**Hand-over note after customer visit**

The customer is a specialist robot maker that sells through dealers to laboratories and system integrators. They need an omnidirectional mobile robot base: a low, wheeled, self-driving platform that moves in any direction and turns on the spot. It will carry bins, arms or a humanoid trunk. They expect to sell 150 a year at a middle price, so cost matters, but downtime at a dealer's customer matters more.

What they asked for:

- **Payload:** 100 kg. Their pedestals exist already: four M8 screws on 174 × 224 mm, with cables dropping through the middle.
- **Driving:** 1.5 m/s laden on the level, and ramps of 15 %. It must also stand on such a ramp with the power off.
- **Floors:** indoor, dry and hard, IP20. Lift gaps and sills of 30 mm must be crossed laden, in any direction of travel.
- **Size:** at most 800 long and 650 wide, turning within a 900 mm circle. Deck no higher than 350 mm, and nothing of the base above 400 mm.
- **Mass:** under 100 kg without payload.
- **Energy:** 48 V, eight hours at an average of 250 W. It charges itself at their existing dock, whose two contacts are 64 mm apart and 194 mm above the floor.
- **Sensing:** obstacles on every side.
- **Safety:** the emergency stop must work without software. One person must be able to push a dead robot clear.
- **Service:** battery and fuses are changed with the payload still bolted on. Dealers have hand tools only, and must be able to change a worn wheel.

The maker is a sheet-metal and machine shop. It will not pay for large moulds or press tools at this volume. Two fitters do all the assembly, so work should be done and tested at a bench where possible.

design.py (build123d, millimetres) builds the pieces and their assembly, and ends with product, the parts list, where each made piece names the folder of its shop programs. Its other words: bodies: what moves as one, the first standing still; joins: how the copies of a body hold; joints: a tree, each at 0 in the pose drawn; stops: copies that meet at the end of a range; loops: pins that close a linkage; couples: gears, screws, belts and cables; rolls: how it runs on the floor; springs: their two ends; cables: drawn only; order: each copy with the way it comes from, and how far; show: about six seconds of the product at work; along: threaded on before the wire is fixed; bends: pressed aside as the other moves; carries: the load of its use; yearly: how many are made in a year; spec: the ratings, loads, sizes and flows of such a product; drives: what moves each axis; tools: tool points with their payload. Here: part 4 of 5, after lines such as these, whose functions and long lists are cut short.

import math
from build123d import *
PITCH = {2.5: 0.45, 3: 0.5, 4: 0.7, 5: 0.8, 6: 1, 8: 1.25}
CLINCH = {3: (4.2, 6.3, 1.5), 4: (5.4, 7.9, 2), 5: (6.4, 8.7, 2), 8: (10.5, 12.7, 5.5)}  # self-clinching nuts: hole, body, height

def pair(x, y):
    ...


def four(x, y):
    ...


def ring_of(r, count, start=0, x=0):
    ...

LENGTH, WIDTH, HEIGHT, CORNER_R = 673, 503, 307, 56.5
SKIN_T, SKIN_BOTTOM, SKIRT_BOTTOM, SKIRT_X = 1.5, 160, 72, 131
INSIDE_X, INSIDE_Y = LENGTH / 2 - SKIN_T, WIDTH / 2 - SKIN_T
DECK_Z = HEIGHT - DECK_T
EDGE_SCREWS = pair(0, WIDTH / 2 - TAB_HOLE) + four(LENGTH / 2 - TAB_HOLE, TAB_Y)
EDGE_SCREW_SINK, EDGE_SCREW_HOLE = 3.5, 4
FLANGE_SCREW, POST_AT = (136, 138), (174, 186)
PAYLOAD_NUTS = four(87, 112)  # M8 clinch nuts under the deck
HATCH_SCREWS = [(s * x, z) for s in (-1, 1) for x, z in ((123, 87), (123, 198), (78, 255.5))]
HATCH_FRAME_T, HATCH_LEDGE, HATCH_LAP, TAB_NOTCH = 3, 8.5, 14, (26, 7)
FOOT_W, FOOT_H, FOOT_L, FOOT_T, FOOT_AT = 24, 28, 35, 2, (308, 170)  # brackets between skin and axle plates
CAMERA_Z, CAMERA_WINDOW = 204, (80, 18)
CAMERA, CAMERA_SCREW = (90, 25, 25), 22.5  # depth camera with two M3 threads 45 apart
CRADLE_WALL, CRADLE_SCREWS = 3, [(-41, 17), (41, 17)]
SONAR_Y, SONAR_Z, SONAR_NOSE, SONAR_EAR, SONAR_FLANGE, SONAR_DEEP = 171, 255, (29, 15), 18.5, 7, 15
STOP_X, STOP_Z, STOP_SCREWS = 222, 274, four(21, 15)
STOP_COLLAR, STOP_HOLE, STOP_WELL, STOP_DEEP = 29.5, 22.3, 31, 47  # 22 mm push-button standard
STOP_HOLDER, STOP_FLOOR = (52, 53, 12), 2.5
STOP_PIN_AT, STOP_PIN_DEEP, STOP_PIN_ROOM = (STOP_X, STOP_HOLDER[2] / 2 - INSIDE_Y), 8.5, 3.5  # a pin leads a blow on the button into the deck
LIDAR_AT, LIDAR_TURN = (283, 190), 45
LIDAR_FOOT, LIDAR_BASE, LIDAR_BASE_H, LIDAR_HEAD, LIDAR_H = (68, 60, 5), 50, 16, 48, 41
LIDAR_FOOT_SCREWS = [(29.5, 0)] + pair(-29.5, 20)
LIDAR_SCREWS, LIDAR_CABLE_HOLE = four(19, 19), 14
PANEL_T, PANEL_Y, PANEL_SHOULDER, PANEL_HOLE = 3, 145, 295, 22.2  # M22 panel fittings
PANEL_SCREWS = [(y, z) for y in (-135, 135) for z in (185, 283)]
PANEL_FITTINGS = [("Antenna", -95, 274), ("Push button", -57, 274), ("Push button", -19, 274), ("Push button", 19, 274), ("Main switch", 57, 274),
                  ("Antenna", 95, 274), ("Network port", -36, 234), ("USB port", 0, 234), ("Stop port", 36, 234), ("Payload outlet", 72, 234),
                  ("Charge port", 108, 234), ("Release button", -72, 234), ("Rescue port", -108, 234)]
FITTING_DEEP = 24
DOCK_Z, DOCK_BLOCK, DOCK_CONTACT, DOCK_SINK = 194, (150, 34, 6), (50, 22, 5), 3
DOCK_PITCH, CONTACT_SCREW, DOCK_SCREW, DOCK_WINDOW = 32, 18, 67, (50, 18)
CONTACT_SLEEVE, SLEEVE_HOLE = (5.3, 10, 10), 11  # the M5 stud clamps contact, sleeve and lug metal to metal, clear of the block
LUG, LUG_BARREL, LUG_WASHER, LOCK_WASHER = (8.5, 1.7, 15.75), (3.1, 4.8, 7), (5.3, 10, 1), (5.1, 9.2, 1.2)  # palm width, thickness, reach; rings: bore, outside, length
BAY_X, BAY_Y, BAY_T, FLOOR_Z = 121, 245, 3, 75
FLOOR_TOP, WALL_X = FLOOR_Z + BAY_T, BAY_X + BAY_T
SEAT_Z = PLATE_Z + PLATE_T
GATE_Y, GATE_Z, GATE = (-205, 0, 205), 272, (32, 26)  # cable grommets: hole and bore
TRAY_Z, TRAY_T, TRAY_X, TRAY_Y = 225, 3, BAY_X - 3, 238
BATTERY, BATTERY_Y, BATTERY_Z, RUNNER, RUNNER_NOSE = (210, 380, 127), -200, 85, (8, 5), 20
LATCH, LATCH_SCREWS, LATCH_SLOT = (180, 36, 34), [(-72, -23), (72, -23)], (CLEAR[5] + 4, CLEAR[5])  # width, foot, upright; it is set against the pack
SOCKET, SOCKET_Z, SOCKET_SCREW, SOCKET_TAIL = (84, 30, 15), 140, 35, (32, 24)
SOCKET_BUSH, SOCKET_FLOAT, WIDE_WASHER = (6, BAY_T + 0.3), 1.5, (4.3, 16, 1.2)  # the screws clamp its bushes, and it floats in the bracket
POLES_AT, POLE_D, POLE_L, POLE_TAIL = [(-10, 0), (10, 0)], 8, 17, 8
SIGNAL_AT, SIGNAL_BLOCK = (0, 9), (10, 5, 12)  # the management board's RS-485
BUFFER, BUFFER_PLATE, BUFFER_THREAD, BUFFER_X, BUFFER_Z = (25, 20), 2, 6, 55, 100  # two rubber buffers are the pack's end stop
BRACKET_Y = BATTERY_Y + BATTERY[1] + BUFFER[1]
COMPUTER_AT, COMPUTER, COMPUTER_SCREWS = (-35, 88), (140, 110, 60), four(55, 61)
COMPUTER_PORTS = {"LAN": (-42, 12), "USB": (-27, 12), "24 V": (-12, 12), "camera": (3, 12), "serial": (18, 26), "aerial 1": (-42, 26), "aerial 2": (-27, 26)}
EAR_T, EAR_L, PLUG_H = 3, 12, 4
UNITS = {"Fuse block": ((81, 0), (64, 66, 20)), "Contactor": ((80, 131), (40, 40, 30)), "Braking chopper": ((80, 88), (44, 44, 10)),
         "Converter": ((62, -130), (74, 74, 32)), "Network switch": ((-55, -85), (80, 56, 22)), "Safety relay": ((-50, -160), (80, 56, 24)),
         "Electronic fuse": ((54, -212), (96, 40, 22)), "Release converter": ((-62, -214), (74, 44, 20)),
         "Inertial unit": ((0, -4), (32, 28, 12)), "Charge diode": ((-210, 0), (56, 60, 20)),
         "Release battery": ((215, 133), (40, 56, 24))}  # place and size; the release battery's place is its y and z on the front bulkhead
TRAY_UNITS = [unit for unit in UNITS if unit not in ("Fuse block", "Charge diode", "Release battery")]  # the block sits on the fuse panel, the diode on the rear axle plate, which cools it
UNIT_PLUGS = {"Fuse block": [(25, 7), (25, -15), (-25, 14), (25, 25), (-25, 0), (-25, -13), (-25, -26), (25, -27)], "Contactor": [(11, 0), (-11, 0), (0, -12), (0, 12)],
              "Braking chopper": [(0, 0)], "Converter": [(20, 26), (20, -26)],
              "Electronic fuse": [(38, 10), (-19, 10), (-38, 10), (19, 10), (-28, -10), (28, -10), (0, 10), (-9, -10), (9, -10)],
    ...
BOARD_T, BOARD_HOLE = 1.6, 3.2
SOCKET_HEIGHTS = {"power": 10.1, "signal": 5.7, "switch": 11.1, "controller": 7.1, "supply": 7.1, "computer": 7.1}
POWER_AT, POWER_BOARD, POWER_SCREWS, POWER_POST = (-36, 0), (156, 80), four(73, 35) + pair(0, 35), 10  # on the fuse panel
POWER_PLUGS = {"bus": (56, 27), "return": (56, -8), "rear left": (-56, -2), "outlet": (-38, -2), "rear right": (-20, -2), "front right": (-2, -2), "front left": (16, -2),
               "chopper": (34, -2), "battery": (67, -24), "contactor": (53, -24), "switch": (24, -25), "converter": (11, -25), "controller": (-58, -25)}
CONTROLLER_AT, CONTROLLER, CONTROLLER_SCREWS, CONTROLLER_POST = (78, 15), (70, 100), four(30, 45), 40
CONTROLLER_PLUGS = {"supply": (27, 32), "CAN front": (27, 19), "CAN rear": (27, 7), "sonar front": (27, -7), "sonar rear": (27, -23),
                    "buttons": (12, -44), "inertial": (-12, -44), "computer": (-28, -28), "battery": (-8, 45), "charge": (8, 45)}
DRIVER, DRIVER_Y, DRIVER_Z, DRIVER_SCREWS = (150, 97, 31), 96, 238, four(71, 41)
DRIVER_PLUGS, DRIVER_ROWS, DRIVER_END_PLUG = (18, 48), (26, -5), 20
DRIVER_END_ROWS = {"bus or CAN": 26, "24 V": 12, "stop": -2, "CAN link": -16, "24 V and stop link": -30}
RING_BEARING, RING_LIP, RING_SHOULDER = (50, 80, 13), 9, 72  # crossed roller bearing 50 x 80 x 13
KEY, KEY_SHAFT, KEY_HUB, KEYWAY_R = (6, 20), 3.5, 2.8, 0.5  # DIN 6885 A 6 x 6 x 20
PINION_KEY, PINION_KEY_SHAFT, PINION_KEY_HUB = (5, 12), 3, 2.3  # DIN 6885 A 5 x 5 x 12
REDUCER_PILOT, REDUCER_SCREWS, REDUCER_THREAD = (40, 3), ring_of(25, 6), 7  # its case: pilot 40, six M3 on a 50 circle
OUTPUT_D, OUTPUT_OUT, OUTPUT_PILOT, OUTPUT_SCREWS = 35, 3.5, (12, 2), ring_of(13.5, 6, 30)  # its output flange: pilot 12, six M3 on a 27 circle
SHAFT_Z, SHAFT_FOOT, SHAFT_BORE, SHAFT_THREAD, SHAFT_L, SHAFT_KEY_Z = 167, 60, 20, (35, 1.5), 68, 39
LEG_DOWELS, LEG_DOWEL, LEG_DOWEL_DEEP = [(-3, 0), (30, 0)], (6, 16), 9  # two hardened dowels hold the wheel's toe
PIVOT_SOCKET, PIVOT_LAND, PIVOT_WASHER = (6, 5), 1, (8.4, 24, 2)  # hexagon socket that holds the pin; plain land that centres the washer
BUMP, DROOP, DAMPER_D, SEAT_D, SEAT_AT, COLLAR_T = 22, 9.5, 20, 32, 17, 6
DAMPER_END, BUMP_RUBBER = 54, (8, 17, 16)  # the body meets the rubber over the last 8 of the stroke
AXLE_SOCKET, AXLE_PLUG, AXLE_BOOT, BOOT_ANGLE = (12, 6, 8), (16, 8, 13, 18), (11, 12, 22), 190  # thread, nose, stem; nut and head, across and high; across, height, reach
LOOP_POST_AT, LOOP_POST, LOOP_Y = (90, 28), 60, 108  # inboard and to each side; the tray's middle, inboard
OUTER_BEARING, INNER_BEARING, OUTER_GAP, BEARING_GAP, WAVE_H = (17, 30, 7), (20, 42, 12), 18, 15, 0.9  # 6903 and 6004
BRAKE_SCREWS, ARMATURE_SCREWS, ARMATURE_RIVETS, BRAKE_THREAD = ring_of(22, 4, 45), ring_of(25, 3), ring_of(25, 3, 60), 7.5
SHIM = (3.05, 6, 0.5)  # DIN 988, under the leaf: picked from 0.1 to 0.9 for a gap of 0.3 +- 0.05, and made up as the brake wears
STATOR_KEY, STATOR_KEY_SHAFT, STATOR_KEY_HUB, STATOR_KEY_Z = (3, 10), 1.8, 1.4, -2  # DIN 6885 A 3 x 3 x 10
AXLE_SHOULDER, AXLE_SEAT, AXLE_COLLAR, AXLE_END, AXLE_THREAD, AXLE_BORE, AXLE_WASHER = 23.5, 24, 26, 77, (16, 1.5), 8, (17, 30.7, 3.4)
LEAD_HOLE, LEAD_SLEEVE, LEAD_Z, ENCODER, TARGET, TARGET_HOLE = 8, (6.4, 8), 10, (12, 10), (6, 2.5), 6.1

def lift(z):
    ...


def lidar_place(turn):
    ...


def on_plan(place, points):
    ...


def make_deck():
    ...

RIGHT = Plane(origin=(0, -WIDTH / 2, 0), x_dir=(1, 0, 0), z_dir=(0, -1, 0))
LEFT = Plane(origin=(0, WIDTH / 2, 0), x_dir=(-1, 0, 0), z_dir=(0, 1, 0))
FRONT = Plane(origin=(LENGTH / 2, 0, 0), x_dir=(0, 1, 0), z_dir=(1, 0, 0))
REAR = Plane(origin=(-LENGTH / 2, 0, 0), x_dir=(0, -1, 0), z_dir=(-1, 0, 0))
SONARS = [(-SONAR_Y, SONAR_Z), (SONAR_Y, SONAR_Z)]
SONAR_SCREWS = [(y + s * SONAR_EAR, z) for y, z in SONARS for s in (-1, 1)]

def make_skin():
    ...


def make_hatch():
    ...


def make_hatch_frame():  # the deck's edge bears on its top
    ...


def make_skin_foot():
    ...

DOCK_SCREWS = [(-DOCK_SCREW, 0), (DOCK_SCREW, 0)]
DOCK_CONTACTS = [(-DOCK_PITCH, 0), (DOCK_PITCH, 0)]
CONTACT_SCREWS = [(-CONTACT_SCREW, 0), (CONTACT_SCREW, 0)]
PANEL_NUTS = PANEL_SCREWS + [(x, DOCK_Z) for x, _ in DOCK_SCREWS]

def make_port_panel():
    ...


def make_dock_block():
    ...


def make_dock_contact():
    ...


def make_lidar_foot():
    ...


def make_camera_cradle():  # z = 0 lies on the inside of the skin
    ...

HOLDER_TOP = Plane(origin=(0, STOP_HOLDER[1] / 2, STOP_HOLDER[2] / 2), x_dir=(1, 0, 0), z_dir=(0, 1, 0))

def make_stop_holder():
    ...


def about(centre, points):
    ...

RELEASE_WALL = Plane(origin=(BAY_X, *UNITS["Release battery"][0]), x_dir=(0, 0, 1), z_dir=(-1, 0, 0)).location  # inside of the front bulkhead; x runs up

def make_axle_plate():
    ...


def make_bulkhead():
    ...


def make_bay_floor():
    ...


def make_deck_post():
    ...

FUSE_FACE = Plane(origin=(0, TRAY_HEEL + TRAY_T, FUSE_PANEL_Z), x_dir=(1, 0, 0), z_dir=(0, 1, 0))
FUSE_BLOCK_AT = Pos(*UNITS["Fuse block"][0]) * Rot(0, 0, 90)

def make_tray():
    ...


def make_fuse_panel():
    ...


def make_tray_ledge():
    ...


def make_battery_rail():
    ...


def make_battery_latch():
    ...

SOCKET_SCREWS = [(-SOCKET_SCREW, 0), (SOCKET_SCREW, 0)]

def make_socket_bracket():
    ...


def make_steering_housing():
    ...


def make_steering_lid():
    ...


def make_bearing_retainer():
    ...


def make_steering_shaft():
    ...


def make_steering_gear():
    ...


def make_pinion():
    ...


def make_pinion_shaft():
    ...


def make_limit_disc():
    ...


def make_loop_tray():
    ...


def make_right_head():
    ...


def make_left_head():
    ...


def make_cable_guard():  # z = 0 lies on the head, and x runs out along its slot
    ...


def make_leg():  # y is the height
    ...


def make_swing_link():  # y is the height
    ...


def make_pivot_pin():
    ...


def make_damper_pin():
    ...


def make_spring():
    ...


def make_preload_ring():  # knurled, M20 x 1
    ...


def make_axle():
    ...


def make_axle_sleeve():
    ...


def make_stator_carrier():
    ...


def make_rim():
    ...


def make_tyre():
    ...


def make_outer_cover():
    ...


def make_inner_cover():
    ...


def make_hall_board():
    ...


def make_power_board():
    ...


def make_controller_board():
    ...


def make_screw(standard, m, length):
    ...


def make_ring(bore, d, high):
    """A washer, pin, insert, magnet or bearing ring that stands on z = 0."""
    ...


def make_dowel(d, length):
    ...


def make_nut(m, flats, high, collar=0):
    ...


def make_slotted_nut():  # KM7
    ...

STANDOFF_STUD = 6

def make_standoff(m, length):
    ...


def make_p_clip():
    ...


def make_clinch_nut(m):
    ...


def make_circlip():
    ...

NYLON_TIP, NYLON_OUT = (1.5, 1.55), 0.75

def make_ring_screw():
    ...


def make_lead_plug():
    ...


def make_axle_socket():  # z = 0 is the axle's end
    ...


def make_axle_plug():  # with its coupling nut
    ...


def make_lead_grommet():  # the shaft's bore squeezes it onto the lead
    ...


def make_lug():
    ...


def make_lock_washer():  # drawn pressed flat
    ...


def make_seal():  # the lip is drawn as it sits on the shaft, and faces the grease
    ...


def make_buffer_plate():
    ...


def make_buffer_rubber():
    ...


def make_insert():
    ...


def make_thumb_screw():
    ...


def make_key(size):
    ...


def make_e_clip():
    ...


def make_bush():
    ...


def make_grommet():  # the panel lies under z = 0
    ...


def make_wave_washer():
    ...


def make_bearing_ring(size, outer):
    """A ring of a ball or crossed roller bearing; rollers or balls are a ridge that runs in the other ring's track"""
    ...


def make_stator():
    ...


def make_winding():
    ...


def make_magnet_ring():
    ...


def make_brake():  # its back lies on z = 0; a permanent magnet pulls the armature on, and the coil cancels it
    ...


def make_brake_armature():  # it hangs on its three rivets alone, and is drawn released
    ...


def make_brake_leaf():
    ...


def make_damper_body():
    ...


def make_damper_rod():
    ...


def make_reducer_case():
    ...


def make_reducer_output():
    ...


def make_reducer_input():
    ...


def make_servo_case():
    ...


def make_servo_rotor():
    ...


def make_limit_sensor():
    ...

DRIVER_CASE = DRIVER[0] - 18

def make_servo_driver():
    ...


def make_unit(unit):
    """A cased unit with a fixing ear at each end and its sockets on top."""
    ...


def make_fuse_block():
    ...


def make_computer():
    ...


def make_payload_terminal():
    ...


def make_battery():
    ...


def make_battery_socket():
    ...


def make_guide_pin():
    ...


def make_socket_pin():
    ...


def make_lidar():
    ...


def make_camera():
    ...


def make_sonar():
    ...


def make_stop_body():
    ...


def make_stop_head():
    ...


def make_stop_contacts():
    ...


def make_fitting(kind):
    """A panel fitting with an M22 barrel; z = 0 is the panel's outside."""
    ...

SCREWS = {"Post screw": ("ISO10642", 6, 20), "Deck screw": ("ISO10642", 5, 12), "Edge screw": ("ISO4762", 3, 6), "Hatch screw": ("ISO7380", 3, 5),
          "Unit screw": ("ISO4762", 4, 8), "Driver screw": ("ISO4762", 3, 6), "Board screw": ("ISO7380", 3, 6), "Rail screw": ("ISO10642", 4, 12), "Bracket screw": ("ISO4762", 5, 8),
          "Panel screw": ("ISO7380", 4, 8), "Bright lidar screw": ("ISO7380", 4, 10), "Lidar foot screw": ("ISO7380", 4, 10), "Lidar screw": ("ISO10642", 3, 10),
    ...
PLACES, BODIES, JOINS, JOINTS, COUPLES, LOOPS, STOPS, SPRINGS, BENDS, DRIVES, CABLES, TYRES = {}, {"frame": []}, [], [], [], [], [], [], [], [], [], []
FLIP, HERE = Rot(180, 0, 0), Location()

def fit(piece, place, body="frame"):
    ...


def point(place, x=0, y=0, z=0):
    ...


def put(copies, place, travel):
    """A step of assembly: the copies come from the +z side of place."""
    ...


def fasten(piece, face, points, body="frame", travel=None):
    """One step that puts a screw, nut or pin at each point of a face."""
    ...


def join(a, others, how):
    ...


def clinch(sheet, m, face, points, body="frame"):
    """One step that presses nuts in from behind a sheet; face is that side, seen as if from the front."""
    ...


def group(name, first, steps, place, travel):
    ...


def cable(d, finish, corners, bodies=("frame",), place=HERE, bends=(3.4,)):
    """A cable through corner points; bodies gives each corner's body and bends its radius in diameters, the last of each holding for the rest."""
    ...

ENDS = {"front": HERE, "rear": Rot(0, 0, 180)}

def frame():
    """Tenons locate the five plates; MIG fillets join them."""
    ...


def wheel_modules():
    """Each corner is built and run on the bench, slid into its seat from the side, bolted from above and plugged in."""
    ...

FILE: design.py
def skin():
    """Hatch frames and feet are spot welded to the skin before it is coated."""
    shell, steps = fit("Skin", HERE), []
    right, left, front, rear = (face.location for face in (RIGHT, LEFT, FRONT, REAR))
    inside = lift(-SKIN_T)
    for side in (right, left):
        steps.append(put(fit("Hatch frame", side * inside * lift(-HATCH_FRAME_T)), side * FLIP, 30))
    for end in ENDS.values():
        steps.append(put([fit("Skin foot", end * Pos(INSIDE_X, y, SEAT_Z) * Rot(0, 0, -90)) for _, y in pair(*FOOT_AT)], FLIP, 60))
    join(shell, [name for s in steps for name in s["put"]], "weld")
    steps.append(clinch(shell, 3, lift(DECK_Z - SKIN_T), EDGE_SCREWS))
    for face in (front, rear):
        steps += [put([fit("Sonar", face * inside * Pos(p)) for p in SONARS], face * FLIP, 30), fasten("Sonar screw", face, SONAR_SCREWS)]
    cradle_at = front * inside * Pos(0, CAMERA_Z)
    cradle, inserts = fit("Camera cradle", cradle_at), fasten("Cradle insert", cradle_at, CRADLE_SCREWS, travel=10)
    join(cradle, inserts["put"], "press")  # they are set in hot
    steps += group("camera", cradle, [inserts, put(fit("Depth camera", cradle_at * lift(-0.3)), front, 35),
                                      fasten("Board screw", cradle_at * lift(-CAMERA[2] - 0.3 - CRADLE_WALL) * FLIP, [(-CAMERA_SCREW, 0), (CAMERA_SCREW, 0)])], front * FLIP, 30)
    steps.append(fasten("Cradle screw", front * Pos(0, CAMERA_Z), CRADLE_SCREWS))
    holder_at = right * inside * Pos(STOP_X, STOP_Z, -STOP_HOLDER[2])
    stop_at = holder_at * lift(STOP_FLOOR)
    holder, pin = fit("Stop holder", holder_at), fit("Dowel", holder_at * HOLDER_TOP.location * lift(-STOP_PIN_DEEP))
    join(holder, pin, "press")
    steps += [*group("stop holder", holder, [put(pin, HERE, 15)], right * FLIP, 30), fasten("Holder screw", right * Pos(STOP_X, STOP_Z), STOP_SCREWS),
              put([fit("Stop button body", stop_at), fit("Stop button head", stop_at)], right, 40), put(fit("Stop button nut", holder_at * FLIP), right * FLIP, 30),
              put(fit("Stop button contacts", stop_at), right * FLIP, 30)]
    panel_at = rear * inside
    dock_at = panel_at * Pos(0, DOCK_Z)
    contact_face = dock_at * lift(DOCK_BLOCK[2] - DOCK_SINK)
    contact_screws = [p for centre in DOCK_CONTACTS for p in about(centre, CONTACT_SCREWS)]
    panel = fit("Port panel", panel_at * lift(-PANEL_T))
    terminals, stack = [fasten("Contact stud", contact_face * lift(DOCK_CONTACT[2]), DOCK_CONTACTS)], contact_face * FLIP
    for piece, high in (("Contact sleeve", CONTACT_SLEEVE[2]), ("Contact lug", LUG[1]), ("Lug washer", LUG_WASHER[2]), ("Lock washer", LOCK_WASHER[2]), ("Stud nut", 0)):
        terminals.append(put([fit(piece, stack * Rot(0, 0, turn) * Pos(DOCK_PITCH, 0)) for turn in (0, 180)], stack, 30))
        stack *= lift(high)
    steps += group("port panel", panel, [
        clinch(panel, 4, panel_at * lift(-PANEL_T), PANEL_NUTS), put([fit(kind, panel_at * Pos(-y, z)) for kind, y, z in PANEL_FITTINGS], rear, 35),
        fasten("Panel nut", panel_at * lift(-PANEL_T) * FLIP, [(-y, -z) for _, y, z in PANEL_FITTINGS], travel=30),
        *group("dock", fit("Dock block", dock_at), [fasten("Dock contact", contact_face, DOCK_CONTACTS, travel=10), fasten("Contact screw", contact_face * lift(DOCK_CONTACT[2]), contact_screws),
                                                    fasten("Contact nut", dock_at * FLIP, contact_screws, travel=15)], rear, 20),
        fasten("Rail screw", dock_at * lift(DOCK_BLOCK[2]), DOCK_SCREWS), *terminals], rear * FLIP, 40)
    steps.append(fasten("Panel screw", rear, PANEL_SCREWS))
    return group("skin", shell, steps, HERE, 260) + [fasten("Bracket screw", lift(SEAT_Z + FOOT_T), four(*FOOT_AT), travel=140)]


def deck_and_battery():
    face, deck = lift(HEIGHT), fit("Deck", lift(DECK_Z))
    order = [*group("deck", deck, [clinch(deck, 8, lift(DECK_Z), PAYLOAD_NUTS)], HERE, 20), fasten("Post screw", face, four(*POST_AT)), fasten("Deck screw", face, four(*FLANGE_SCREW)),
             fasten("Edge screw", face * lift(-EDGE_SCREW_SINK), EDGE_SCREWS)]
    for name, turn in (("front", 0), ("rear", 180)):
        foot_at = face * lidar_place(turn)
        foot_top = foot_at * lift(LIDAR_FOOT[2])
        order += group(f"{name} lidar", fit("Lidar foot", foot_at), [put(fit("Lidar", foot_top), HERE, 20), fasten("Lidar screw", foot_at * FLIP, LIDAR_SCREWS)], HERE, 20)
        order += [fasten("Bright lidar screw", foot_top, LIDAR_FOOT_SCREWS[:1], travel=60), fasten("Lidar foot screw", foot_top, LIDAR_FOOT_SCREWS[1:], travel=60)]
    latch_at = Pos(0, BATTERY_Y, FLOOR_TOP)
    order += [put(fit("Battery", Pos(0, BATTERY_Y, BATTERY_Z)), RIGHT.location, 480), put(fit("Battery latch", latch_at), RIGHT.location, 90),
              {"put": [fit("Thumb screw", latch_at * Pos(*p, BAY_T)) for p in LATCH_SCREWS], "path": [[0, 0, 12], [0, -80, 0]]}]
    for side in (RIGHT.location, LEFT.location):
        order += [put(fit("Hatch", side * lift(-SKIN_T)), side, 40), fasten("Hatch screw", side, HATCH_SCREWS)]
    return order


ORDER = frame() + wheel_modules() + skin() + deck_and_battery()

# ---- Looms of the body
# They are tied into a bundle on both sides of each grommet; the ties are left off
GATE_LANES = sorted([(0, 0)] + ring_of(5, 6, 30) + ring_of(9.3, 10), key=lambda lane: -round(lane[1]))
GATES_USED = {}


def gate(end, y, outward=True):
    """Two corners that take a cable through a free lane of a bulkhead grommet."""
    lane = GATES_USED[end, y] = GATES_USED.get((end, y), -1) + 1
    dy, dz = GATE_LANES[lane]
    return [(end * x, y + dy, GATE_Z + dz) for x in (BAY_X - 20, WALL_X + DRIVER_END_PLUG)][::1 if outward else -1]


def rise(x, y, z, level):
    return [(x, y, z), (x, y, level)]


def unit_plug(unit, k, level):
    (x, y), size = UNITS[unit]
    return rise(x + UNIT_PLUGS[unit][k][0], y + UNIT_PLUGS[unit][k][1], (TRAY_Z if unit in TRAY_UNITS else SEAT_Z) + size[2] + PLUG_H, level)


def off_panel(spot, high, out, level, aside):
    """From a socket on the fuse panel toward the hatch, and then up to a level, slanting so far aside that it leaves the fuses free."""
    corners = [point(FUSE_FACE.location, *spot, z) for z in (high, out)]
    return corners + [(corners[1][0] + aside, corners[1][1], level)] * bool(level)


def power_plug(name, out, level=None, aside=0):
    return off_panel(about(POWER_AT, [POWER_PLUGS[name]])[0], POWER_POST + BOARD_T + SOCKET_HEIGHTS.get(name, SOCKET_HEIGHTS["power"]), out, level, aside)


def block_plug(k, out, level=None, aside=0):
    return off_panel(on_plan(FUSE_BLOCK_AT, UNIT_PLUGS["Fuse block"])[k], UNITS["Fuse block"][1][2] + PLUG_H, out, level, aside)


def controller_plug(name, level=289):
    return rise(*about(CONTROLLER_AT, [CONTROLLER_PLUGS[name]])[0], TRAY_Z + CONTROLLER_POST + BOARD_T + SOCKET_HEIGHTS.get(name, SOCKET_HEIGHTS["signal"]), level)


def computer_port(name, lead=18):
    x, z = COMPUTER_PORTS[name]
    return [(COMPUTER_AT[0] + x, COMPUTER_AT[1] - COMPUTER[1] / 2 - PLUG_H - out, TRAY_Z + z) for out in (0, lead)]


def driver_end(end, side, outer, row="bus or CAN"):
    return (end * (WALL_X + DRIVER_END_PLUG), side * (DRIVER_Y + (1 if outer else -1) * (DRIVER_CASE / 2 + PLUG_H)), DRIVER_Z + DRIVER_END_ROWS[row])


def down_to_driver(end, row):
    """Through the middle grommet, and down between an end's two drivers to a socket of the left one."""
    corners, (x, y, z) = gate(end, GATE_Y[1]), driver_end(end, 1, False, row)
    return corners + [(x, corners[1][1], z), (x, y, z)]


def panel_port(k, lead=14):
    _, y, z = PANEL_FITTINGS[k]
    return [(FITTING_DEEP + out - INSIDE_X, y, z) for out in (0, lead)]


def looms():
    red, black, grey, blue, yellow = "red rubber", "black rubber", "grey plastic", "blue plastic", "yellow plastic"
    right, middle, left = GATE_Y
    for k, colour in enumerate((red, black)):  # battery to fuse block
        x, block = POLES_AT[k][0], block_plug(k, 46)
        cable(6, colour, [(x, BRACKET_Y + POLE_TAIL, SOCKET_Z), (x, block[1][1], SOCKET_Z)] + block[::-1])
    cable(5, red, block_plug(2, 42) + power_plug("battery", 42)[::-1])
    cable(5, black, block_plug(3, 42) + power_plug("return", 42)[::-1])
    x, y, z = point(RELEASE_WALL, *UNIT_PLUGS["Release battery"][0], UNITS["Release battery"][1][2] + PLUG_H)
    cable(3, red, block_plug(7, 39) + [(x - 21, y, z), (x, y, z)])  # release battery, behind the release fuse and its diode
    cable(5, red, power_plug("contactor", 40, 280, 30) + unit_plug("Contactor", 1, 280)[::-1])
    cable(5, red, power_plug("bus", 49, 287, 45) + unit_plug("Contactor", 0, 287)[::-1])
    cable(4, black, power_plug("chopper", 49, 270, -16) + [(-14, 176, 270), (44, 160, 266), (50, 110, 262)] + unit_plug("Braking chopper", 0, 262)[::-1])
    cable(5.5, black, power_plug("rear left", 49, 282, 24) + gate(-1, left) + [driver_end(-1, 1, True)])
    cable(5.5, black, power_plug("front left", 49, 294, -6) + [(20, left, 294), (70, left, 294)] + gate(1, left) + [driver_end(1, 1, True)])
    cable(5.5, black, power_plug("front right", 49, 284) + [(-38, 182, 284), (48, 170, 284), (50, 105, 256), (62, 60, 246), (62, -45, 246), (70, -90, 286), (70, -180, 286)]
          + gate(1, right) + [driver_end(1, -1, True)])
    cable(5.5, black, power_plug("rear right", 49, 291) + [(-56, 172, 291), (42, 160, 291), (44, 105, 262), (70, 60, 254), (70, -45, 254), (10, -120, 290), (-70, -195, 284)]
          + gate(-1, right) + [driver_end(-1, -1, True)])
    cable(5, black, power_plug("converter", 40, 275) + [(-25, 170, 275), (52, 165, 256), (56, 90, 248), (78, 55, 244), (82, -50, 244), (82, -70, 280)] + unit_plug("Converter", 0, 280)[::-1])
    cable(3, black, power_plug("controller", 30, 260) + [(-94, 164, 264), (40, 152, 278), (100, 90, 289)] + controller_plug("supply")[::-1])
    cable(4, red, unit_plug("Converter", 1, 276) + unit_plug("Electronic fuse", 0, 276)[::-1])
    cable(4, black, unit_plug("Electronic fuse", 1, 272) + [(14, -110, 268), (-20, -45, 262)] + computer_port("24 V", 40)[::-1])
    cable(3, black, unit_plug("Electronic fuse", 2, 268) + unit_plug("Network switch", 4, 268)[::-1])
    cable(3, black, unit_plug("Electronic fuse", 7, 266) + unit_plug("Safety relay", 0, 266)[::-1])
    cable(3.5, red, unit_plug("Electronic fuse", 4, 266) + unit_plug("Safety relay", 9, 266)[::-1])  # the brakes' supply
    cable(3.5, red, block_plug(6, 37, 266) + [(104, 100, 266), (86, 55, 236), (86, -50, 236), (60, -78, 268), (0, -190, 274)] + unit_plug("Release converter", 0, 274)[::-1])
    for k, plug, d, colour in ((12, 1, 4, black), (11, 2, 2.5, black), (11, 10, 3, yellow)):  # rescue port, and the release button's two contacts
        cable(d, colour, panel_port(k, 14) + [(-297, -130, 240 + 2 * d + plug), (-297, -210, 250 + 2 * d + plug), (-255, -228, 262 + plug)] + gate(-1, right, False)
              + unit_plug("Safety relay" if colour == yellow else "Release converter", plug, 272)[::-1])
    for plug, end in ((3, 1), (4, -1)):  # release inputs of the right drivers; the link takes them on to the left ones
        corners, (x, y, z) = gate(end, right), driver_end(end, -1, True, "24 V")
        cable(3, red, unit_plug("Release converter", plug, 278) + corners + [(x, y - 14, z), (x, y, z)])
    cable(3, yellow, unit_plug("Safety relay", 1, 278) + [(60, -70, 274), (88, -45, 250), (90, 68, 250), (100, 95, 275)] + unit_plug("Contactor", 2, 275)[::-1])  # coil
    cable(3, yellow, unit_plug("Safety relay", 6, 281) + [(60, -74, 278), (92, -45, 254), (94, 68, 254), (106, 100, 278)] + unit_plug("Contactor", 3, 278)[::-1])  # mirror contact
    for k, end in enumerate((1, -1)):  # the drivers' 24 V, and their two torque-off channels with the brakes' supply
        cable(3, black, unit_plug("Electronic fuse", 5 + k, 276) + [(end * 70, -42, 276)] + down_to_driver(end, "24 V"))
        cable(3.5, yellow, unit_plug("Safety relay", 7 + k, 286) + [(end * 66, -50, 286)] + down_to_driver(end, "stop"))
        cable(4, yellow, [driver_end(end, side, False, "24 V and stop link") for side in (1, -1)])
    z = SOCKET_Z + SIGNAL_AT[1]  # the pack's management board, and the diode module's charger contact
    cable(2.5, grey, [(0, BRACKET_Y + POLE_TAIL, z), (0, 220, z), (45, 220, 160), (45, 205, 190), (45, 205, 290), (70, 110, 292)] + controller_plug("battery", 292)[::-1])
    cable(2.5, grey, unit_plug("Charge diode", 6, 240) + [(-175, -6, 268)] + gate(-1, middle, False) + [(-60, 10, 292)] + controller_plug("charge", 292)[::-1])
    stop_back = STOP_HOLDER[2] - STOP_FLOOR + STOP_DEEP - INSIDE_Y
    cable(3, yellow, unit_plug("Safety relay", 2, 268) + gate(1, right) + [(195, right, 285), (196, -176, 288), (STOP_X + 5, -176, 288), (STOP_X + 5, stop_back, 288)])
    for k, plug in ((3, 3), (8, 4)):  # reset button and stop port
        cable(3, yellow, panel_port(k) + gate(-1, middle, False) + [(-90, -40, 280)] + unit_plug("Safety relay", plug, 280)[::-1])
    cable(2.5, yellow, unit_plug("Safety relay", 5, 284) + controller_plug("buttons", 286)[::-1])
    for k in (1, 2):  # mode and pause buttons
        cable(2.5, black, panel_port(k) + gate(-1, middle, False) + [(-70, -30, 262), (30, -45, 262), (60, -48, 286)] + controller_plug("buttons", 286)[::-1])
    cable(5, black, panel_port(4, 19) + [(-296, 205, 282), (-255, 226, 282)] + gate(-1, left, False) + power_plug("switch", 40, 279, 2)[::-1])
    cable(5, black, panel_port(9, 19) + [(-292, 130, 262), (-294, 205, 266), (-255, 228, 266)] + gate(-1, left, False) + power_plug("outlet", 42, 272, 4)[::-1])
    for k, (side, colour) in enumerate(((1, red), (-1, black))):  # charge port and dock contacts to the diode, and on to the fuse block
        x, y = CONTACT_SLEEVE[2] + LUG_BARREL[1] / 2 + DOCK_SINK - DOCK_BLOCK[2] - INSIDE_X, side * (DOCK_PITCH + LUG[2])
        cable(4, colour, [(x, v - side * 3, z) for x, v, z in panel_port(10, 16)] + [(-284, 45 - side * 6, 228)] + unit_plug("Charge diode", k, 228)[::-1])
        cable(4, colour, [(x, y, DOCK_Z), (x, y + side * 20, DOCK_Z), (-290, y + side * 16, DOCK_Z), (-270, y / 2, 217)] + unit_plug("Charge diode", 2 + k, 217)[::-1])
        cable(4, colour, unit_plug("Charge diode", 4 + k, 238 + 5 * k) + [(-284, 50, 242 + 5 * k), (-298, 190, 240 + 6 * k), (-262, 234, 240 + 10 * k)] + gate(-1, left, False)
              + [(-70, 216 - 5 * k, 263), (60, 216 - 5 * k, 263)] + block_plug(4 + k, 38, 265)[::-1])
    cable(4, blue, panel_port(6) + [(-275, -55, 245)] + gate(-1, middle, False) + unit_plug("Network switch", 0, 272)[::-1])
    cable(4, blue, computer_port("LAN", 40) + [(-72, -40, 272)] + unit_plug("Network switch", 1, 272)[::-1])
    for end, y, port, fuse in ((1, left, 2, 3), (-1, right, 3, 8)):  # lidars: data and 24 V
        for d, colour, side, plug in ((4, blue, -1, unit_plug("Network switch", port, 282)), (3, black, 1, unit_plug("Electronic fuse", fuse, 282))):
            x, v = end * LIDAR_AT[0], end * LIDAR_AT[1] + 2 * side
            inside = [(98 + 2 * side, 130, 290), (98 + 2 * side, 75, 244), (98 + 2 * side, -45, 244), (60 + 40 * side, -76, 282)] if end > 0 else []
            cable(d, colour, [(x, v, HEIGHT + LIDAR_FOOT[2] - 12), (x, v, 282), (end * 200, y + end * 3 + 2 * side, 282)] + gate(end, y, False) + inside + plug[::-1])
    cable(3.5, black, panel_port(7) + gate(-1, middle, False) + [(-70, -14, 250)] + computer_port("USB", 22)[::-1])
    for k, name in ((0, "aerial 1"), (5, "aerial 2")):
        cable(2.5, black, panel_port(k, 10) + [(-278, math.copysign(65, PANEL_FITTINGS[k][1]), 274)] + gate(-1, middle, False) + computer_port(name, 24)[::-1])
    camera_back = INSIDE_X - CAMERA[2] - 0.3
    cable(3.5, black, [(camera_back, 0, CAMERA_Z), (camera_back - 30, 0, CAMERA_Z), (190, 0, GATE_Z)] + gate(1, middle, False) + [(84, -44, 280), (20, -50, 256)]
          + computer_port("camera", 50)[::-1])
    cable(2.5, black, controller_plug("computer", 284) + [(34, -16, 284), (10, -20, 256)] + computer_port("serial", 30)[::-1])
    cable(2.5, black, controller_plug("inertial", 286) + [(25, -25, 270)] + unit_plug("Inertial unit", 0, 256)[::-1])
    for end, name in ((1, "front"), (-1, "rear")):
        across = [(70, 28, 289), (70, 0, 283)] if end > 0 else [(100, -48, 289), (30, -55, 268), (-70, -36, 268)]
        cable(3, grey, controller_plug(f"CAN {name}") + across + gate(end, middle) + [driver_end(end, 1, False)])
        cable(3, grey, [driver_end(end, side, False, "CAN link") for side in (1, -1)])
        for side in (-1, 1):
            back = end * (INSIDE_X - SONAR_DEEP)
            cable(2.5, black, controller_plug(f"sonar {name}") + across + gate(end, middle) + [(end * 284, side * 12, SONAR_Z),
                                                                                                       (back - end * 20, side * SONAR_Y, SONAR_Z), (back, side * SONAR_Y, SONAR_Z)])


looms()


def copies(piece, shape):
    return [place * shape for place in PLACES[piece]]


def screws(piece):
    return copies(piece, make_screw(*SCREWS[piece]))


if __name__ == "__main__":
    assembly = Compound(children=[
        *copies("Deck", make_deck()),  # Deck
        *copies("Skin", make_skin()),  # Skin
        *copies("Hatch", make_hatch()),  # Hatch
        *copies("Hatch frame", make_hatch_frame()),  # Hatch frame
        *copies("Skin foot", make_skin_foot()),  # Skin foot
        *copies("Port panel", make_port_panel()),  # Port panel
        *copies("Dock block", make_dock_block()),  # Dock block
        *copies("Dock contact", make_dock_contact()),  # Dock contact
        *copies("Lidar foot", make_lidar_foot()),  # Lidar foot
        *copies("Camera cradle", make_camera_cradle()),  # Camera cradle
        *copies("Stop holder", make_stop_holder()),  # Stop holder
        *copies("Axle plate", make_axle_plate()),  # Axle plate
        *copies("Bulkhead", make_bulkhead()),  # Bulkhead
        *copies("Bay floor", make_bay_floor()),  # Bay floor
        *copies("Deck post", make_deck_post()),  # Deck post
        *copies("Tray", make_tray()),  # Tray
        *copies("Tray ledge", make_tray_ledge()),  # Tray ledge
        *copies("Fuse panel", make_fuse_panel()),  # Fuse panel
        *copies("Loop tray", make_loop_tray()),  # Loop tray
        *copies("Battery rail", make_battery_rail()),  # Battery rail
        *copies("Battery latch", make_battery_latch()),  # Battery latch
        *copies("Socket bracket", make_socket_bracket()),  # Socket bracket
        *copies("Steering housing", make_steering_housing()),  # Steering housing
        *copies("Steering lid", make_steering_lid()),  # Steering lid
        *copies("Bearing retainer", make_bearing_retainer()),  # Bearing retainer
        *copies("Steering shaft", make_steering_shaft()),  # Steering shaft
        *copies("Steering gear", make_steering_gear()),  # Steering gear
        *copies("Pinion", make_pinion()),  # Pinion
        *copies("Pinion shaft", make_pinion_shaft()),  # Pinion shaft
        *copies("Limit disc", make_limit_disc()),  # Limit disc
        *copies("Right head", make_right_head()),  # Right head
        *copies("Left head", make_left_head()),  # Left head
        *copies("Cable guard", make_cable_guard()),  # Cable guard
        *copies("Leg", make_leg()),  # Leg
        *copies("Swing link", make_swing_link()),  # Swing link
        *copies("Pivot pin", make_pivot_pin()),  # Pivot pin
        *copies("Damper pin", make_damper_pin()),  # Damper pin
        *copies("Spring", make_spring()),  # Spring
        *copies("Preload ring", make_preload_ring()),  # Preload ring
        *copies("Axle", make_axle()),  # Axle
        *copies("Axle sleeve", make_axle_sleeve()),  # Axle sleeve
        *copies("Stator carrier", make_stator_carrier()),  # Stator carrier
        *copies("Rim", make_rim()),  # Rim
        *copies("Tyre", make_tyre()),  # Tyre
        *copies("Outer cover", make_outer_cover()),  # Outer cover
        *copies("Inner cover", make_inner_cover()),  # Inner cover
        *copies("Hall board", make_hall_board()),  # Hall board
        *copies("Power board", make_power_board()),  # Power board
        *copies("Controller board", make_controller_board()),  # Controller board
        *copies("Stator", make_stator()),  # Stator
        *copies("Magnet ring", make_magnet_ring()),  # Magnet ring
        *copies("Brake", make_brake()),  # Brake
        *copies("Brake armature", make_brake_armature()),  # Brake armature
        *copies("Brake leaf", make_brake_leaf()),  # Brake leaf
        *copies("Brake shim", make_ring(*SHIM)),  # Brake shim
        *copies("Shaft seal", make_seal()),  # Shaft seal
        *copies("Bump rubber", make_ring(*BUMP_RUBBER)),  # Bump rubber
        *copies("Damper body", make_damper_body()),  # Damper body
        *copies("Damper rod", make_damper_rod()),  # Damper rod
        *copies("Reducer case", make_reducer_case()),  # Reducer case
        *copies("Reducer output", make_reducer_output()),  # Reducer output
        *copies("Reducer input", make_reducer_input()),  # Reducer input
        *copies("Limit sensor", make_limit_sensor()),  # Limit sensor
        *copies("Servo driver", make_servo_driver()),  # Servo driver
        *copies("Computer", make_computer()),  # Computer
        *copies("Payload terminal", make_payload_terminal()),  # Payload terminal
        *copies("Battery", make_battery()),  # Battery
        *copies("Battery socket", make_battery_socket()),  # Battery socket

        *copies("Lidar", make_lidar()),  # Lidar
        *copies("Sonar", make_sonar()),  # Sonar
        *copies("Wave washer", make_wave_washer()),  # Wave washer
        *copies("Circlip", make_circlip()),  # Circlip
        *copies("Ring screw", make_ring_screw()),  # Ring screw
        *copies("Wheel plug", make_lead_plug()),  # Wheel plug
        *copies("Servo plug", make_lead_plug()),  # Servo plug
        *copies("Axle socket", make_axle_socket()),  # Axle socket
        *copies("Axle plug", make_axle_plug()),  # Axle plug
        *copies("Thumb screw", make_thumb_screw()),  # Thumb screw
        *copies("Stator winding", make_winding()),  # Stator winding
        *copies("Steering servo", make_servo_case()),  # Steering servo
        *copies("Steering servo rotor", make_servo_rotor()),  # Steering servo rotor
        *copies("Depth camera", make_camera()),  # Depth camera
        *copies("Stop button body", make_stop_body()),  # Stop button body
        *copies("Stop button head", make_stop_head()),  # Stop button head
        *copies("Stop button nut", make_ring(22, 29, 6)),  # Stop button nut
        *copies("Stop button contacts", make_stop_contacts()),  # Stop button contacts
        *copies("Charge diode", make_unit("Charge diode")),  # Charge diode
        *copies("Release battery", make_unit("Release battery")),  # Release battery
        *copies("Fuse block", make_fuse_block()),  # Fuse block
        *copies("Contactor", make_unit("Contactor")),  # Contactor
        *copies("Braking chopper", make_unit("Braking chopper")),  # Braking chopper
        *copies("Converter", make_unit("Converter")),  # Converter
        *copies("Electronic fuse", make_unit("Electronic fuse")),  # Electronic fuse
        *copies("Release converter", make_unit("Release converter")),  # Release converter
        *copies("Network switch", make_unit("Network switch")),  # Network switch
        *copies("Safety relay", make_unit("Safety relay")),  # Safety relay
        *copies("Inertial unit", make_unit("Inertial unit")),  # Inertial unit
        *copies("Antenna", make_fitting("Antenna")),  # Antenna
        *copies("Push button", make_fitting("Push button")),  # Push button
        *copies("Main switch", make_fitting("Main switch")),  # Main switch
        *copies("Network port", make_fitting("Network port")),  # Network port
        *copies("USB port", make_fitting("USB port")),  # USB port
        *copies("Stop port", make_fitting("Stop port")),  # Stop port
        *copies("Payload outlet", make_fitting("Payload outlet")),  # Payload outlet
        *copies("Charge port", make_fitting("Charge port")),  # Charge port
        *copies("Release button", make_fitting("Push button")),  # Release button
        *copies("Rescue port", make_fitting("Rescue port")),  # Rescue port
        *copies("Steering bearing inner ring", make_bearing_ring(RING_BEARING, False)),  # Steering bearing inner ring
        *copies("Steering bearing outer ring", make_bearing_ring(RING_BEARING, True)),  # Steering bearing outer ring
        *copies("Outer bearing inner ring", make_bearing_ring(OUTER_BEARING, False)),  # Outer bearing inner ring
        *copies("Outer bearing outer ring", make_bearing_ring(OUTER_BEARING, True)),  # Outer bearing outer ring
        *copies("Inner bearing inner ring", make_bearing_ring(INNER_BEARING, False)),  # Inner bearing inner ring
        *copies("Inner bearing outer ring", make_bearing_ring(INNER_BEARING, True)),  # Inner bearing outer ring
        *copies("Clinch nut M3", make_clinch_nut(3)),  # Clinch nut M3
        *copies("Clinch nut M4", make_clinch_nut(4)),  # Clinch nut M4
        *copies("Clinch nut M5", make_clinch_nut(5)),  # Clinch nut M5
        *copies("Clinch nut M8", make_clinch_nut(8)),  # Clinch nut M8
        *copies("Grommet", make_grommet()),  # Grommet
        *copies("Ring screw tip", make_ring(0, *NYLON_TIP)),  # Ring screw tip
        *copies("Stator key", make_key(STATOR_KEY)),  # Stator key
        *copies("Small washer", make_ring(4.3, 9, 0.8)),  # Small washer
        *copies("Lead sleeve", make_ring(LEAD_SLEEVE[0], LEAD_HOLE - 0.05, LEAD_SLEEVE[1])),  # Lead sleeve
        *copies("Socket pin", make_socket_pin()),  # Socket pin
        *copies("Guide pin", make_guide_pin()),  # Guide pin
        *copies("Wide washer", make_ring(*WIDE_WASHER)),  # Wide washer
        *copies("Buffer plate", make_buffer_plate()),  # Buffer plate
        *copies("Buffer rubber", make_buffer_rubber()),  # Buffer rubber
        *copies("Lead grommet", make_lead_grommet()),  # Lead grommet
        *copies("Wheel encoder", make_ring(0, ENCODER[0] - 0.08, ENCODER[1])),  # Wheel encoder
        *copies("Encoder magnet", make_ring(0, *TARGET)),  # Encoder magnet
        *copies("Pivot bush", make_bush()),  # Pivot bush
        *copies("Key", make_key(KEY)),  # Key
        *copies("Pinion key", make_key(PINION_KEY)),  # Pinion key
        *copies("Dowel", make_dowel(5, 12)),  # Dowel
        *copies("Lid dowel", make_dowel(5, 16)),  # Lid dowel
        *copies("Leg dowel", make_dowel(*LEG_DOWEL)),  # Leg dowel
        *copies("Disc pin", make_dowel(4, 12)),  # Disc pin
        *copies("Pin clip", make_e_clip()),  # Pin clip
        *copies("Shaft nut", make_slotted_nut()),  # Shaft nut
        *copies("Axle nut", make_nut(16, 24, 8)),  # Axle nut
        *copies("Axle washer", make_ring(*AXLE_WASHER)),  # Axle washer
        *copies("Pivot nut", make_nut(8, 13, 6.8, 2.4)),  # Pivot nut
        *copies("Pivot washer", make_ring(*PIVOT_WASHER)),  # Pivot washer
        *copies("Pinion washer", make_ring(5.3, 20, 1.2)),  # Pinion washer
        *copies("Panel nut", make_nut(22, 26, 2.5)),  # Panel nut
        *copies("Contact nut", make_nut(3, 5.5, 2.4)),  # Contact nut
        *copies("Contact sleeve", make_ring(*CONTACT_SLEEVE)),  # Contact sleeve
        *copies("Contact lug", make_lug()),  # Contact lug
        *copies("Lug washer", make_ring(*LUG_WASHER)),  # Lug washer
        *copies("Lock washer", make_lock_washer()),  # Lock washer
        *copies("Stud nut", make_nut(5, 8, 4.7)),  # Stud nut
        *copies("Cradle insert", make_insert()),  # Cradle insert
        *copies("Short standoff", make_standoff(3, POWER_POST)),  # Short standoff
        *copies("Long standoff", make_standoff(3, CONTROLLER_POST)),  # Long standoff
        *copies("Cable post", make_standoff(4, LOOP_POST)),  # Cable post
        *copies("Cable clip", make_p_clip()),  # Cable clip
        *screws("Post screw"),  # Post screw
        *screws("Deck screw"),  # Deck screw
        *screws("Edge screw"),  # Edge screw
        *screws("Hatch screw"),  # Hatch screw
        *screws("Unit screw"),  # Unit screw
        *screws("Driver screw"),  # Driver screw
        *screws("Board screw"),  # Board screw
        *screws("Rail screw"),  # Rail screw
        *screws("Bracket screw"),  # Bracket screw
        *screws("Panel screw"),  # Panel screw
        *screws("Bright lidar screw"),  # Bright lidar screw
        *screws("Lidar foot screw"),  # Lidar foot screw
        *screws("Lidar screw"),  # Lidar screw
        *screws("Sonar screw"),  # Sonar screw
        *screws("Cradle screw"),  # Cradle screw
        *screws("Holder screw"),  # Holder screw
        *screws("Contact screw"),  # Contact screw
        *screws("Socket screw"),  # Socket screw
        *screws("Retainer screw"),  # Retainer screw
        *screws("Reducer screw"),  # Reducer screw
        *screws("Flange screw"),  # Flange screw
        *screws("Pinion screw"),  # Pinion screw
        *screws("Lid screw"),  # Lid screw
        *screws("Stop screw"),  # Stop screw
        *screws("Limit sensor screw"),  # Limit sensor screw
        *screws("Module screw"),  # Module screw
        *screws("Head screw"),  # Head screw
        *screws("Leg screw"),  # Leg screw
        *screws("Guard screw"),  # Guard screw
        *screws("Set screw"),  # Set screw
        *screws("Wheel screw"),  # Wheel screw
        *screws("Brake screw"),  # Brake screw
        *screws("Tray screw"),  # Tray screw
        *screws("Buffer screw"),  # Buffer screw
        *screws("Contact stud"),  # Contact stud
        *screws("Armature screw"),  # Armature screw
        *screws("Gauge plug"),  # Gauge plug
        *screws("Fuse panel screw"),  # Fuse panel screw
    ])


def thread(male, d, pitch, start, end):
    return {"male": male, "d": d, "pitch": pitch, "from": list(start), "to": list(end)}


def tapped(m, points, z0, z1):
    return [thread(False, m, PITCH[m], (*p, z0), (*p, z1)) for p in points]


def made(piece, material, finish):
    return {piece: {"folder": piece.lower().replace(" ", "_"), "material": material, "finish": finish}}


def bought(piece, name, material, finish, grams, **more):
    return {piece: {"bought": name, "material": material, "finish": finish, "grams": grams, **more}}


ALUMINIUM, STEEL, PLATE_STEEL, SHAFT_STEEL = "aluminium 6061-T6", "mild steel S235", "structural steel S355", "alloy steel 42CrMo4"
BLACK, WHITE, ANODISED, DARK = "#1c1c1e paint", "#eeeef0 paint", "#1e1e20 anodised", "black plastic"
HUB_MOTOR = "frameless outer-rotor hub motor 48 V 200 W, 101 x 32, keyed 70 bore, 27 slots, 30 poles, 6.5 N m"
BRAKE = "permanent-magnet power-off brake 8 N m, 24 V 18 W, 63 x 27, bore 37"
GEAR_MOTOR = "pancake servo motor 48 V 150 W with planetary reducer 10:1 and multi-turn absolute encoder, 57 x 51, 5 N m rated, 14 peak"
DAMPER = "hydraulic coil-over damper 110 between eyes extended, 31.5 stroke, M20x1 body, with bump rubber"
ROLLER_BEARING = "crossed roller bearing 50 x 80 x 13, split outer ring, 20.9 kN"
BATTERY_SOCKET = "floating blind-mate socket 60 V 75 A with two 8 mm pin contacts, three signal contacts and two guide pins"
BUFFER_MOUNT = "rubber buffer mount 25 x 20 M6, two tapped holes"
STOP_BUTTON = "emergency stop button 22 mm, 40 mm flat head, twist release, 2 NC"
RING_SCREW = "set screw with nylon tip M3 x 6, socket 1.5"
BARREL = [thread(True, 22, 1, (0, 0, 0), (0, 0, -FITTING_DEEP))]
PIECES = [
    made("Deck", ALUMINIUM, ANODISED), made("Skin", "steel DC01", WHITE), made("Hatch", "steel DC01", WHITE), made("Hatch frame", "steel DC01", WHITE),
    made("Skin foot", "steel DC01", WHITE), made("Port panel", "aluminium 5052-H32", WHITE), made("Dock block", "acetal (POM)", DARK), made("Dock contact", "copper", "nickel"),
    made("Lidar foot", ALUMINIUM, ANODISED), made("Camera cradle", "PA12", DARK), made("Stop holder", ALUMINIUM, ANODISED),
    made("Axle plate", PLATE_STEEL, BLACK), made("Bulkhead", STEEL, BLACK), made("Bay floor", STEEL, BLACK), made("Deck post", ALUMINIUM, ANODISED),
    made("Tray", "aluminium 5052-H32", ANODISED), made("Battery rail", "HDPE", DARK), made("Battery latch", STEEL, "zinc steel"), made("Socket bracket", STEEL, "zinc steel"),
    made("Steering housing", ALUMINIUM, ANODISED), made("Steering lid", ALUMINIUM, ANODISED), made("Bearing retainer", PLATE_STEEL, "zinc steel"),
    made("Steering shaft", SHAFT_STEEL, "blackened steel"), made("Steering gear", SHAFT_STEEL, "steel"), made("Pinion", SHAFT_STEEL, "steel"), made("Limit disc", STEEL, "zinc steel"),
    made("Right head", ALUMINIUM, ANODISED), made("Left head", ALUMINIUM, ANODISED), made("Cable guard", "aluminium 5052-H32", ANODISED), made("Leg", "aluminium 7075-T6", ANODISED),
    made("Swing link", SHAFT_STEEL, "blackened steel"), made("Pivot pin", SHAFT_STEEL, "blackened steel"), made("Damper pin", SHAFT_STEEL, "blackened steel"),
    made("Spring", "spring steel", "blackened steel"), made("Preload ring", ALUMINIUM, ANODISED), made("Axle", SHAFT_STEEL, "blackened steel"),
    made("Axle sleeve", "free-cutting steel 11SMnPb30", "blackened steel"), made("Stator carrier", ALUMINIUM, "aluminium"), made("Rim", STEEL, "blackened steel"),
    made("Tyre", "rubber NR", "black rubber"), made("Outer cover", ALUMINIUM, ANODISED), made("Inner cover", ALUMINIUM, ANODISED),
    made("Pinion shaft", SHAFT_STEEL, "blackened steel"), made("Tray ledge", "aluminium 5052-H32", ANODISED),
    made("Hall board", "FR4", "green"), made("Power board", "FR4", "green"), made("Controller board", "FR4", "green"),
    made("Fuse panel", "aluminium 5052-H32", ANODISED), made("Loop tray", "aluminium 5052-H32", ANODISED),
    bought("Stator", HUB_MOTOR, "electrical steel M270-35A", "steel", 670), bought("Stator winding", HUB_MOTOR, "copper", "copper", 330),
    bought("Magnet ring", HUB_MOTOR, "neodymium magnet", "nickel", 223), bought("Wheel encoder", "magnetic encoder module 12 x 10, 5 V, 1024 lines", "pa6", DARK, 3),
    bought("Brake", BRAKE, "steel", "zinc steel", 340, threads=tapped(3, BRAKE_SCREWS, 0, -BRAKE_THREAD)), bought("Brake armature", BRAKE, "steel", "blackened steel", 55),
    bought("Brake leaf", BRAKE, "spring steel", "blackened spring steel", 5, flexible=True), bought("Brake shim", "shim ring 3 x 6 x 0.5, steel, DIN 988", "steel", "bright steel", 0.08),
    {"Encoder magnet": {"bought": "MAGNET 6x2.5"}},  # magnetised across its diameter
    {f"{place} bearing {part} ring": {"bought": f"BEARING {size}"} for place, size in (("Outer", 6903), ("Inner", 6004)) for part in ("inner", "outer")},
    bought("Wave washer", "wave spring washer 17 x 21.5 x 0.25, for 17 mm shaft, 30 N", "spring steel", "bright steel", 0.3, flexible=True),
    bought("Circlip", "bore circlip DIN 472 42 x 1.75, groove 44.5 x 1.85", "spring steel", "blackened spring steel", 5.434, flexible=True),
    bought("Axle washer", "wedge-lock washer pair M16, 17 x 30.7 x 3.4", "hardened steel", "blackened steel", 12),
    bought("Wheel plug", "keyed motor plug 12 x 23, 3 x 15 A and 9 signals", "pvc", DARK, 6),
    bought("Servo plug", "keyed servo plug 12 x 23, 3 x 15 A or 8 signals", "pvc", DARK, 6),
    bought("Axle socket", "keyed motor socket M12x1, 3 x 15 A and 9 signals, with 8 mm stem for potting", "brass", "nickel", 5, threads=[thread(True, AXLE_SOCKET[0], 1, (0, 0, 0), (0, 0, AXLE_SOCKET[1]))]),
    bought("Axle plug", "angled motor plug with M12x1 coupling nut and moulded strain relief, 3 x 15 A and 9 signals", "pvc", DARK, 9, threads=[thread(False, AXLE_SOCKET[0], 1, (0, 0, 0), (0, 0, AXLE_SOCKET[1] + 0.5))]),
    bought("Lead grommet", "slit cable grommet for a 20 mm bore, 10 long, for 7 mm cable", "rubber EPDM", "black rubber", 4),
    bought("Leg dowel", "hardened dowel pin 6 m6 x 16, steel, ISO 8734", "hardened steel", "ground steel", 3.5),
    bought("Pivot washer", "large washer M8, 8.4 x 24 x 2, ISO 7093", "steel", "blackened steel", 6.2),
    bought("Shaft seal", "rotary shaft seal 60 x 72 x 7, type A, nbr", "rubber NBR", "black rubber", 18),
    bought("Ring screw", RING_SCREW, "steel, 45H", "black steel", 0.2, threads=[thread(True, 3, PITCH[3], (0, 0, NYLON_OUT), (0, 0, 6))]), bought("Ring screw tip", RING_SCREW, "pa66", "white nylon", 0.003),
    bought("Steering bearing outer ring", ROLLER_BEARING, "bearing steel", "ground steel", 157), bought("Steering bearing inner ring", ROLLER_BEARING, "bearing steel", "ground steel", 113),
    bought("Reducer case", GEAR_MOTOR, "aluminium", BLACK, 85, threads=tapped(3, REDUCER_SCREWS, 0, REDUCER_THREAD)),
    bought("Reducer output", GEAR_MOTOR, "steel", "ground steel", 70, threads=tapped(3, OUTPUT_SCREWS, -OUTPUT_OUT, REDUCER_THREAD - OUTPUT_OUT)),
    bought("Reducer input", GEAR_MOTOR, "steel", "ground steel", 15), bought("Steering servo", GEAR_MOTOR, "aluminium", BLACK, 80), bought("Steering servo rotor", GEAR_MOTOR, "steel", "steel", 60),
    bought("Limit sensor", "inductive proximity sensor 8 x 20 x 8, 24 V, 2.5 mm", "pbt", "orange plastic", 4),
    bought("Damper body", DAMPER, "aluminium", ANODISED, 45, threads=[thread(True, DAMPER_D, 1, (0, 0, -10.5), (0, 0, -28))]), bought("Damper rod", DAMPER, "steel", "blackened steel", 55),
    bought("Bump rubber", DAMPER, "rubber", "black rubber", 3),
    bought("Pivot bush", "flanged composite bush 15 x 17 x 9, flange 23", "mild steel strip with sintered bronze and PTFE lining", "tin-plated steel", 4.81),
    bought("Servo driver", "two-channel CAN servo driver 48 V, 15 A rated and 30 A peak a channel, with 24 V logic supply, safe torque off, and a short-circuit-proof brake output with release input", "aluminium", BLACK, 430),
    bought("Computer", "fanless navigation computer 24 V 45 W with Wi-Fi", "aluminium", "#202022 paint", 1100),
    bought("Fuse block", "blade fuse block 58 V with a 40 A main fuse, a 30 A charge fuse, a 5 A release fuse with a blocking diode behind it, and a negative bus bar", "pbt", DARK, 140),
    bought("Contactor", "sealed DC contactor 60 V 100 A with precharge module and mirror contact, 24 V 3 W coil", "pbt", DARK, 130),
    bought("Braking chopper", "braking chopper with resistor 56 V 50 W, 5 A for 10 s", "aluminium", ANODISED, 70),
    bought("Charge diode", "ideal-diode module with two inputs and a charger-present contact, 60 V 50 A", "aluminium", ANODISED, 90),
    bought("Release battery", "lithium-ion buffer battery 6S 21.6 V 0.3 Ah, 5 A, with protection and its own charger from 42 to 55 V", "abs", DARK, 90),
    bought("Converter", "DC-DC converter 48 V to 24 V 240 W", "aluminium", ANODISED, 320), bought("Network switch", "Ethernet switch 24 V 3 W, four data-only ports", "steel", BLACK, 170),
    bought("Electronic fuse", "eight-channel current-limiting electronic circuit breaker 24 V, 1 to 4 A a channel, reset by switching off", "pa6", DARK, 130),
    bought("Release converter", "DC-DC converter 18 to 75 V to 24 V 100 W, with two diode-coupled inputs, remote on and a 4 A output limit", "aluminium", ANODISED, 170),
    bought("Safety relay", "two-channel safety relay 24 V 2 W with monitored reset and feedback loop, four 6 A safety contacts and a signal contact", "pa6", "yellow plastic", 170), bought("Inertial unit", "six-axis inertial unit 5 V 0.3 W", "aluminium", ANODISED, 25),
    bought("Payload terminal", "terminal block 9-way, 5.08 pitch, 12 A", "pa6", "#9db8ac plastic", 20),
    bought("Battery", "lithium-ion battery pack 13S11P 48 V 55 Ah, 42 A, with management board on RS-485, protection and thermistor", "steel", "#2a2a2c paint", 16000),
    bought("Battery socket", BATTERY_SOCKET, "pbt", DARK, 60, threads=tapped(4, SOCKET_SCREWS, -SOCKET_BUSH[1], 13 - SOCKET_BUSH[1])),
    bought("Socket pin", BATTERY_SOCKET, "copper", "silver", 17), bought("Guide pin", BATTERY_SOCKET, "stainless steel 303", "stainless steel", 18),
    bought("Wide washer", "large or penny washer M4, 16 x 1.2, zinc steel", "mild steel", "zinc steel", 1.76),
    bought("Buffer plate", BUFFER_MOUNT, "zinc steel", "zinc steel", 8.5, threads=tapped(6, [(0, 0)], 0, BUFFER_THREAD)),
    bought("Buffer rubber", BUFFER_MOUNT, "rubber, 55 shore a", "black rubber", 9, flexible=True),
    bought("Contact sleeve", "copper spacer sleeve 10 x 5.3 x 10, tinned", "copper", "tin", 5), bought("Contact lug", "bare ring terminal 4 mm2, M5", "copper, tinned", "tin", 1.5),
    bought("Lock washer", "spring lock washer M5, DIN 127 B, 5.1 x 9.2 x 1.2", "zinc steel", "zinc steel", 0.364),
    bought("Lidar", "2D lidar 270 degrees, 24 V 4 W, Ethernet", "aluminium", "#1a1a1c plastic", 150, threads=tapped(3, LIDAR_SCREWS, 0, 7)),
    bought("Depth camera", "stereo depth camera 90 x 25 x 25, USB 5 V 3 W", "aluminium", "#303034 plastic", 75, threads=tapped(3, [(-CAMERA_SCREW, 0), (CAMERA_SCREW, 0)], -CAMERA[2], 6 - CAMERA[2])),
    bought("Sonar", "ultrasonic range sensor 5 V 0.1 W, RS-485", "abs", DARK, 14, threads=tapped(2.5, [(-SONAR_EAR, 0), (SONAR_EAR, 0)], 0, -SONAR_FLANGE)),
    bought("Stop button body", STOP_BUTTON, "pa6", DARK, 14, threads=[thread(True, 22, 1.5, (0, 0, -13), (0, 0, -0.5))]), bought("Stop button head", STOP_BUTTON, "pa6", "#d42a32 plastic", 14),
    bought("Stop button nut", STOP_BUTTON, "pa6", "grey plastic", 4, threads=[thread(False, 22, 1.5, (0, 0, 0), (0, 0, 6))]), bought("Stop button contacts", STOP_BUTTON, "pa6", "grey plastic", 28),
    bought("Antenna", "Wi-Fi puck antenna 2.4 and 5 GHz, M22 stud", "abs", DARK, 20, threads=BARREL),
    bought("Push button", "flush momentary push button M22, 5 A", "stainless steel 303", "stainless steel", 30, threads=BARREL),
    bought("Main switch", "key switch M22, 60 V DC 15 A", "brass", "nickel", 40, threads=BARREL), bought("Network port", "panel socket RJ45, M22", "pa6", DARK, 15, threads=BARREL),
    bought("USB port", "panel socket USB-A, M22", "pa6", DARK, 15, threads=BARREL), bought("Stop port", "panel socket 4-pole 5 A with bridging plug, M22", "brass", "nickel", 30, threads=BARREL),
    bought("Payload outlet", "panel socket 2-pole 60 V 10 A, M22", "brass", "nickel", 30, threads=BARREL), bought("Charge port", "panel socket 2-pole 60 V 25 A, M22", "brass", "nickel", 35, threads=BARREL),
    bought("Release button", "flush hold-to-run push button M22, 5 A, 1 NO and 1 NC, force-guided", "stainless steel 303", "stainless steel", 30, threads=BARREL),
    bought("Rescue port", "keyed panel inlet 2-pole 60 V 10 A, M22", "brass", "nickel", 30, threads=BARREL),
    bought("Panel nut", "hex lock nut M22x1, 26 across flats, 2.5 high", "brass", "nickel", 4.7, threads=[thread(False, 22, 1, (0, 0, 0), (0, 0, 2.5))]),
    bought("Grommet", "rubber grommet for a 32 mm hole, 32 x 26, 3 mm panel", "rubber EPDM", "black rubber", 5),
    bought("Clinch nut M8", "self-clinching nut M8, 10.5 hole, 12.7 x 5.5", "hardened steel", "zinc steel", 3.8, threads=tapped(8, [(0, 0)], CLINCH[8][2], -2.2)),
    bought("Stator key", "parallel key DIN6885 A 3 x 3 x 10, steel C45", "steel C45", "bright steel", 0.7),
    bought("Key", "parallel key DIN6885 A 6 x 6 x 20, steel C45", "steel C45", "bright steel", 5.3), bought("Pinion key", "parallel key DIN6885 A 5 x 5 x 12, steel C45", "steel C45", "bright steel", 2.1),
    bought("Shaft nut", "slotted shaft lock nut KM7, M35x1.5, self-locking", "steel", "bright steel", 60, threads=[thread(False, *SHAFT_THREAD, (0, 0, 0), (0, 0, 8))]),
    bought("Pinion washer", "large or penny washer M5, 20 x 1.2, zinc steel", "steel", "zinc steel", 2.7),
    bought("Thumb screw", "knurled thumb screw M5 x 8, with collar, head 20 x 11.5", "stainless steel 303", "stainless steel", 15, threads=[thread(True, 5, PITCH[5], (0, 0, 0), (0, 0, -8))]),
    bought("Lead sleeve", "silicone sleeve 8 x 6.4 x 8", "silicone", "black rubber", 0.2),
    bought("Cable clip", "nylon P-clip 7 mm, 10 wide, M4, black", "pa6", DARK, 0.7, flexible=True),
    *[bought(piece, f"hexagon standoff M{m} x {high}, male-female, {flats} across flats, brass", "brass", "brass", grams,
             threads=[thread(True, m, PITCH[m], (0, 0, 0), (0, 0, -STANDOFF_STUD))] + tapped(m, [(0, 0)], high, high - 2 * m))
      for piece, m, high, flats, grams in (("Short standoff", 3, POWER_POST, 5.5, 2), ("Long standoff", 3, CONTROLLER_POST, 5.5, 9), ("Cable post", 4, LOOP_POST, 7, 21))],
    {piece: {"bought": name} for piece, name in (("Dowel", "ISO2338 5x12"), ("Lid dowel", "ISO2338 5x16"), ("Disc pin", "ISO2338 4x12"), ("Pin clip", "DIN6799 5"), ("Small washer", "ISO7089 M4"),
                                                  ("Contact nut", "ISO4032 M3"), ("Stud nut", "ISO4032 M5"), ("Lug washer", "ISO7089 M5"), ("Cradle insert", "INSERT M2.5x5"))},
    {f"Clinch nut M{m}": {"bought": f"CLINCH M{m}"} for m in (3, 4, 5)},
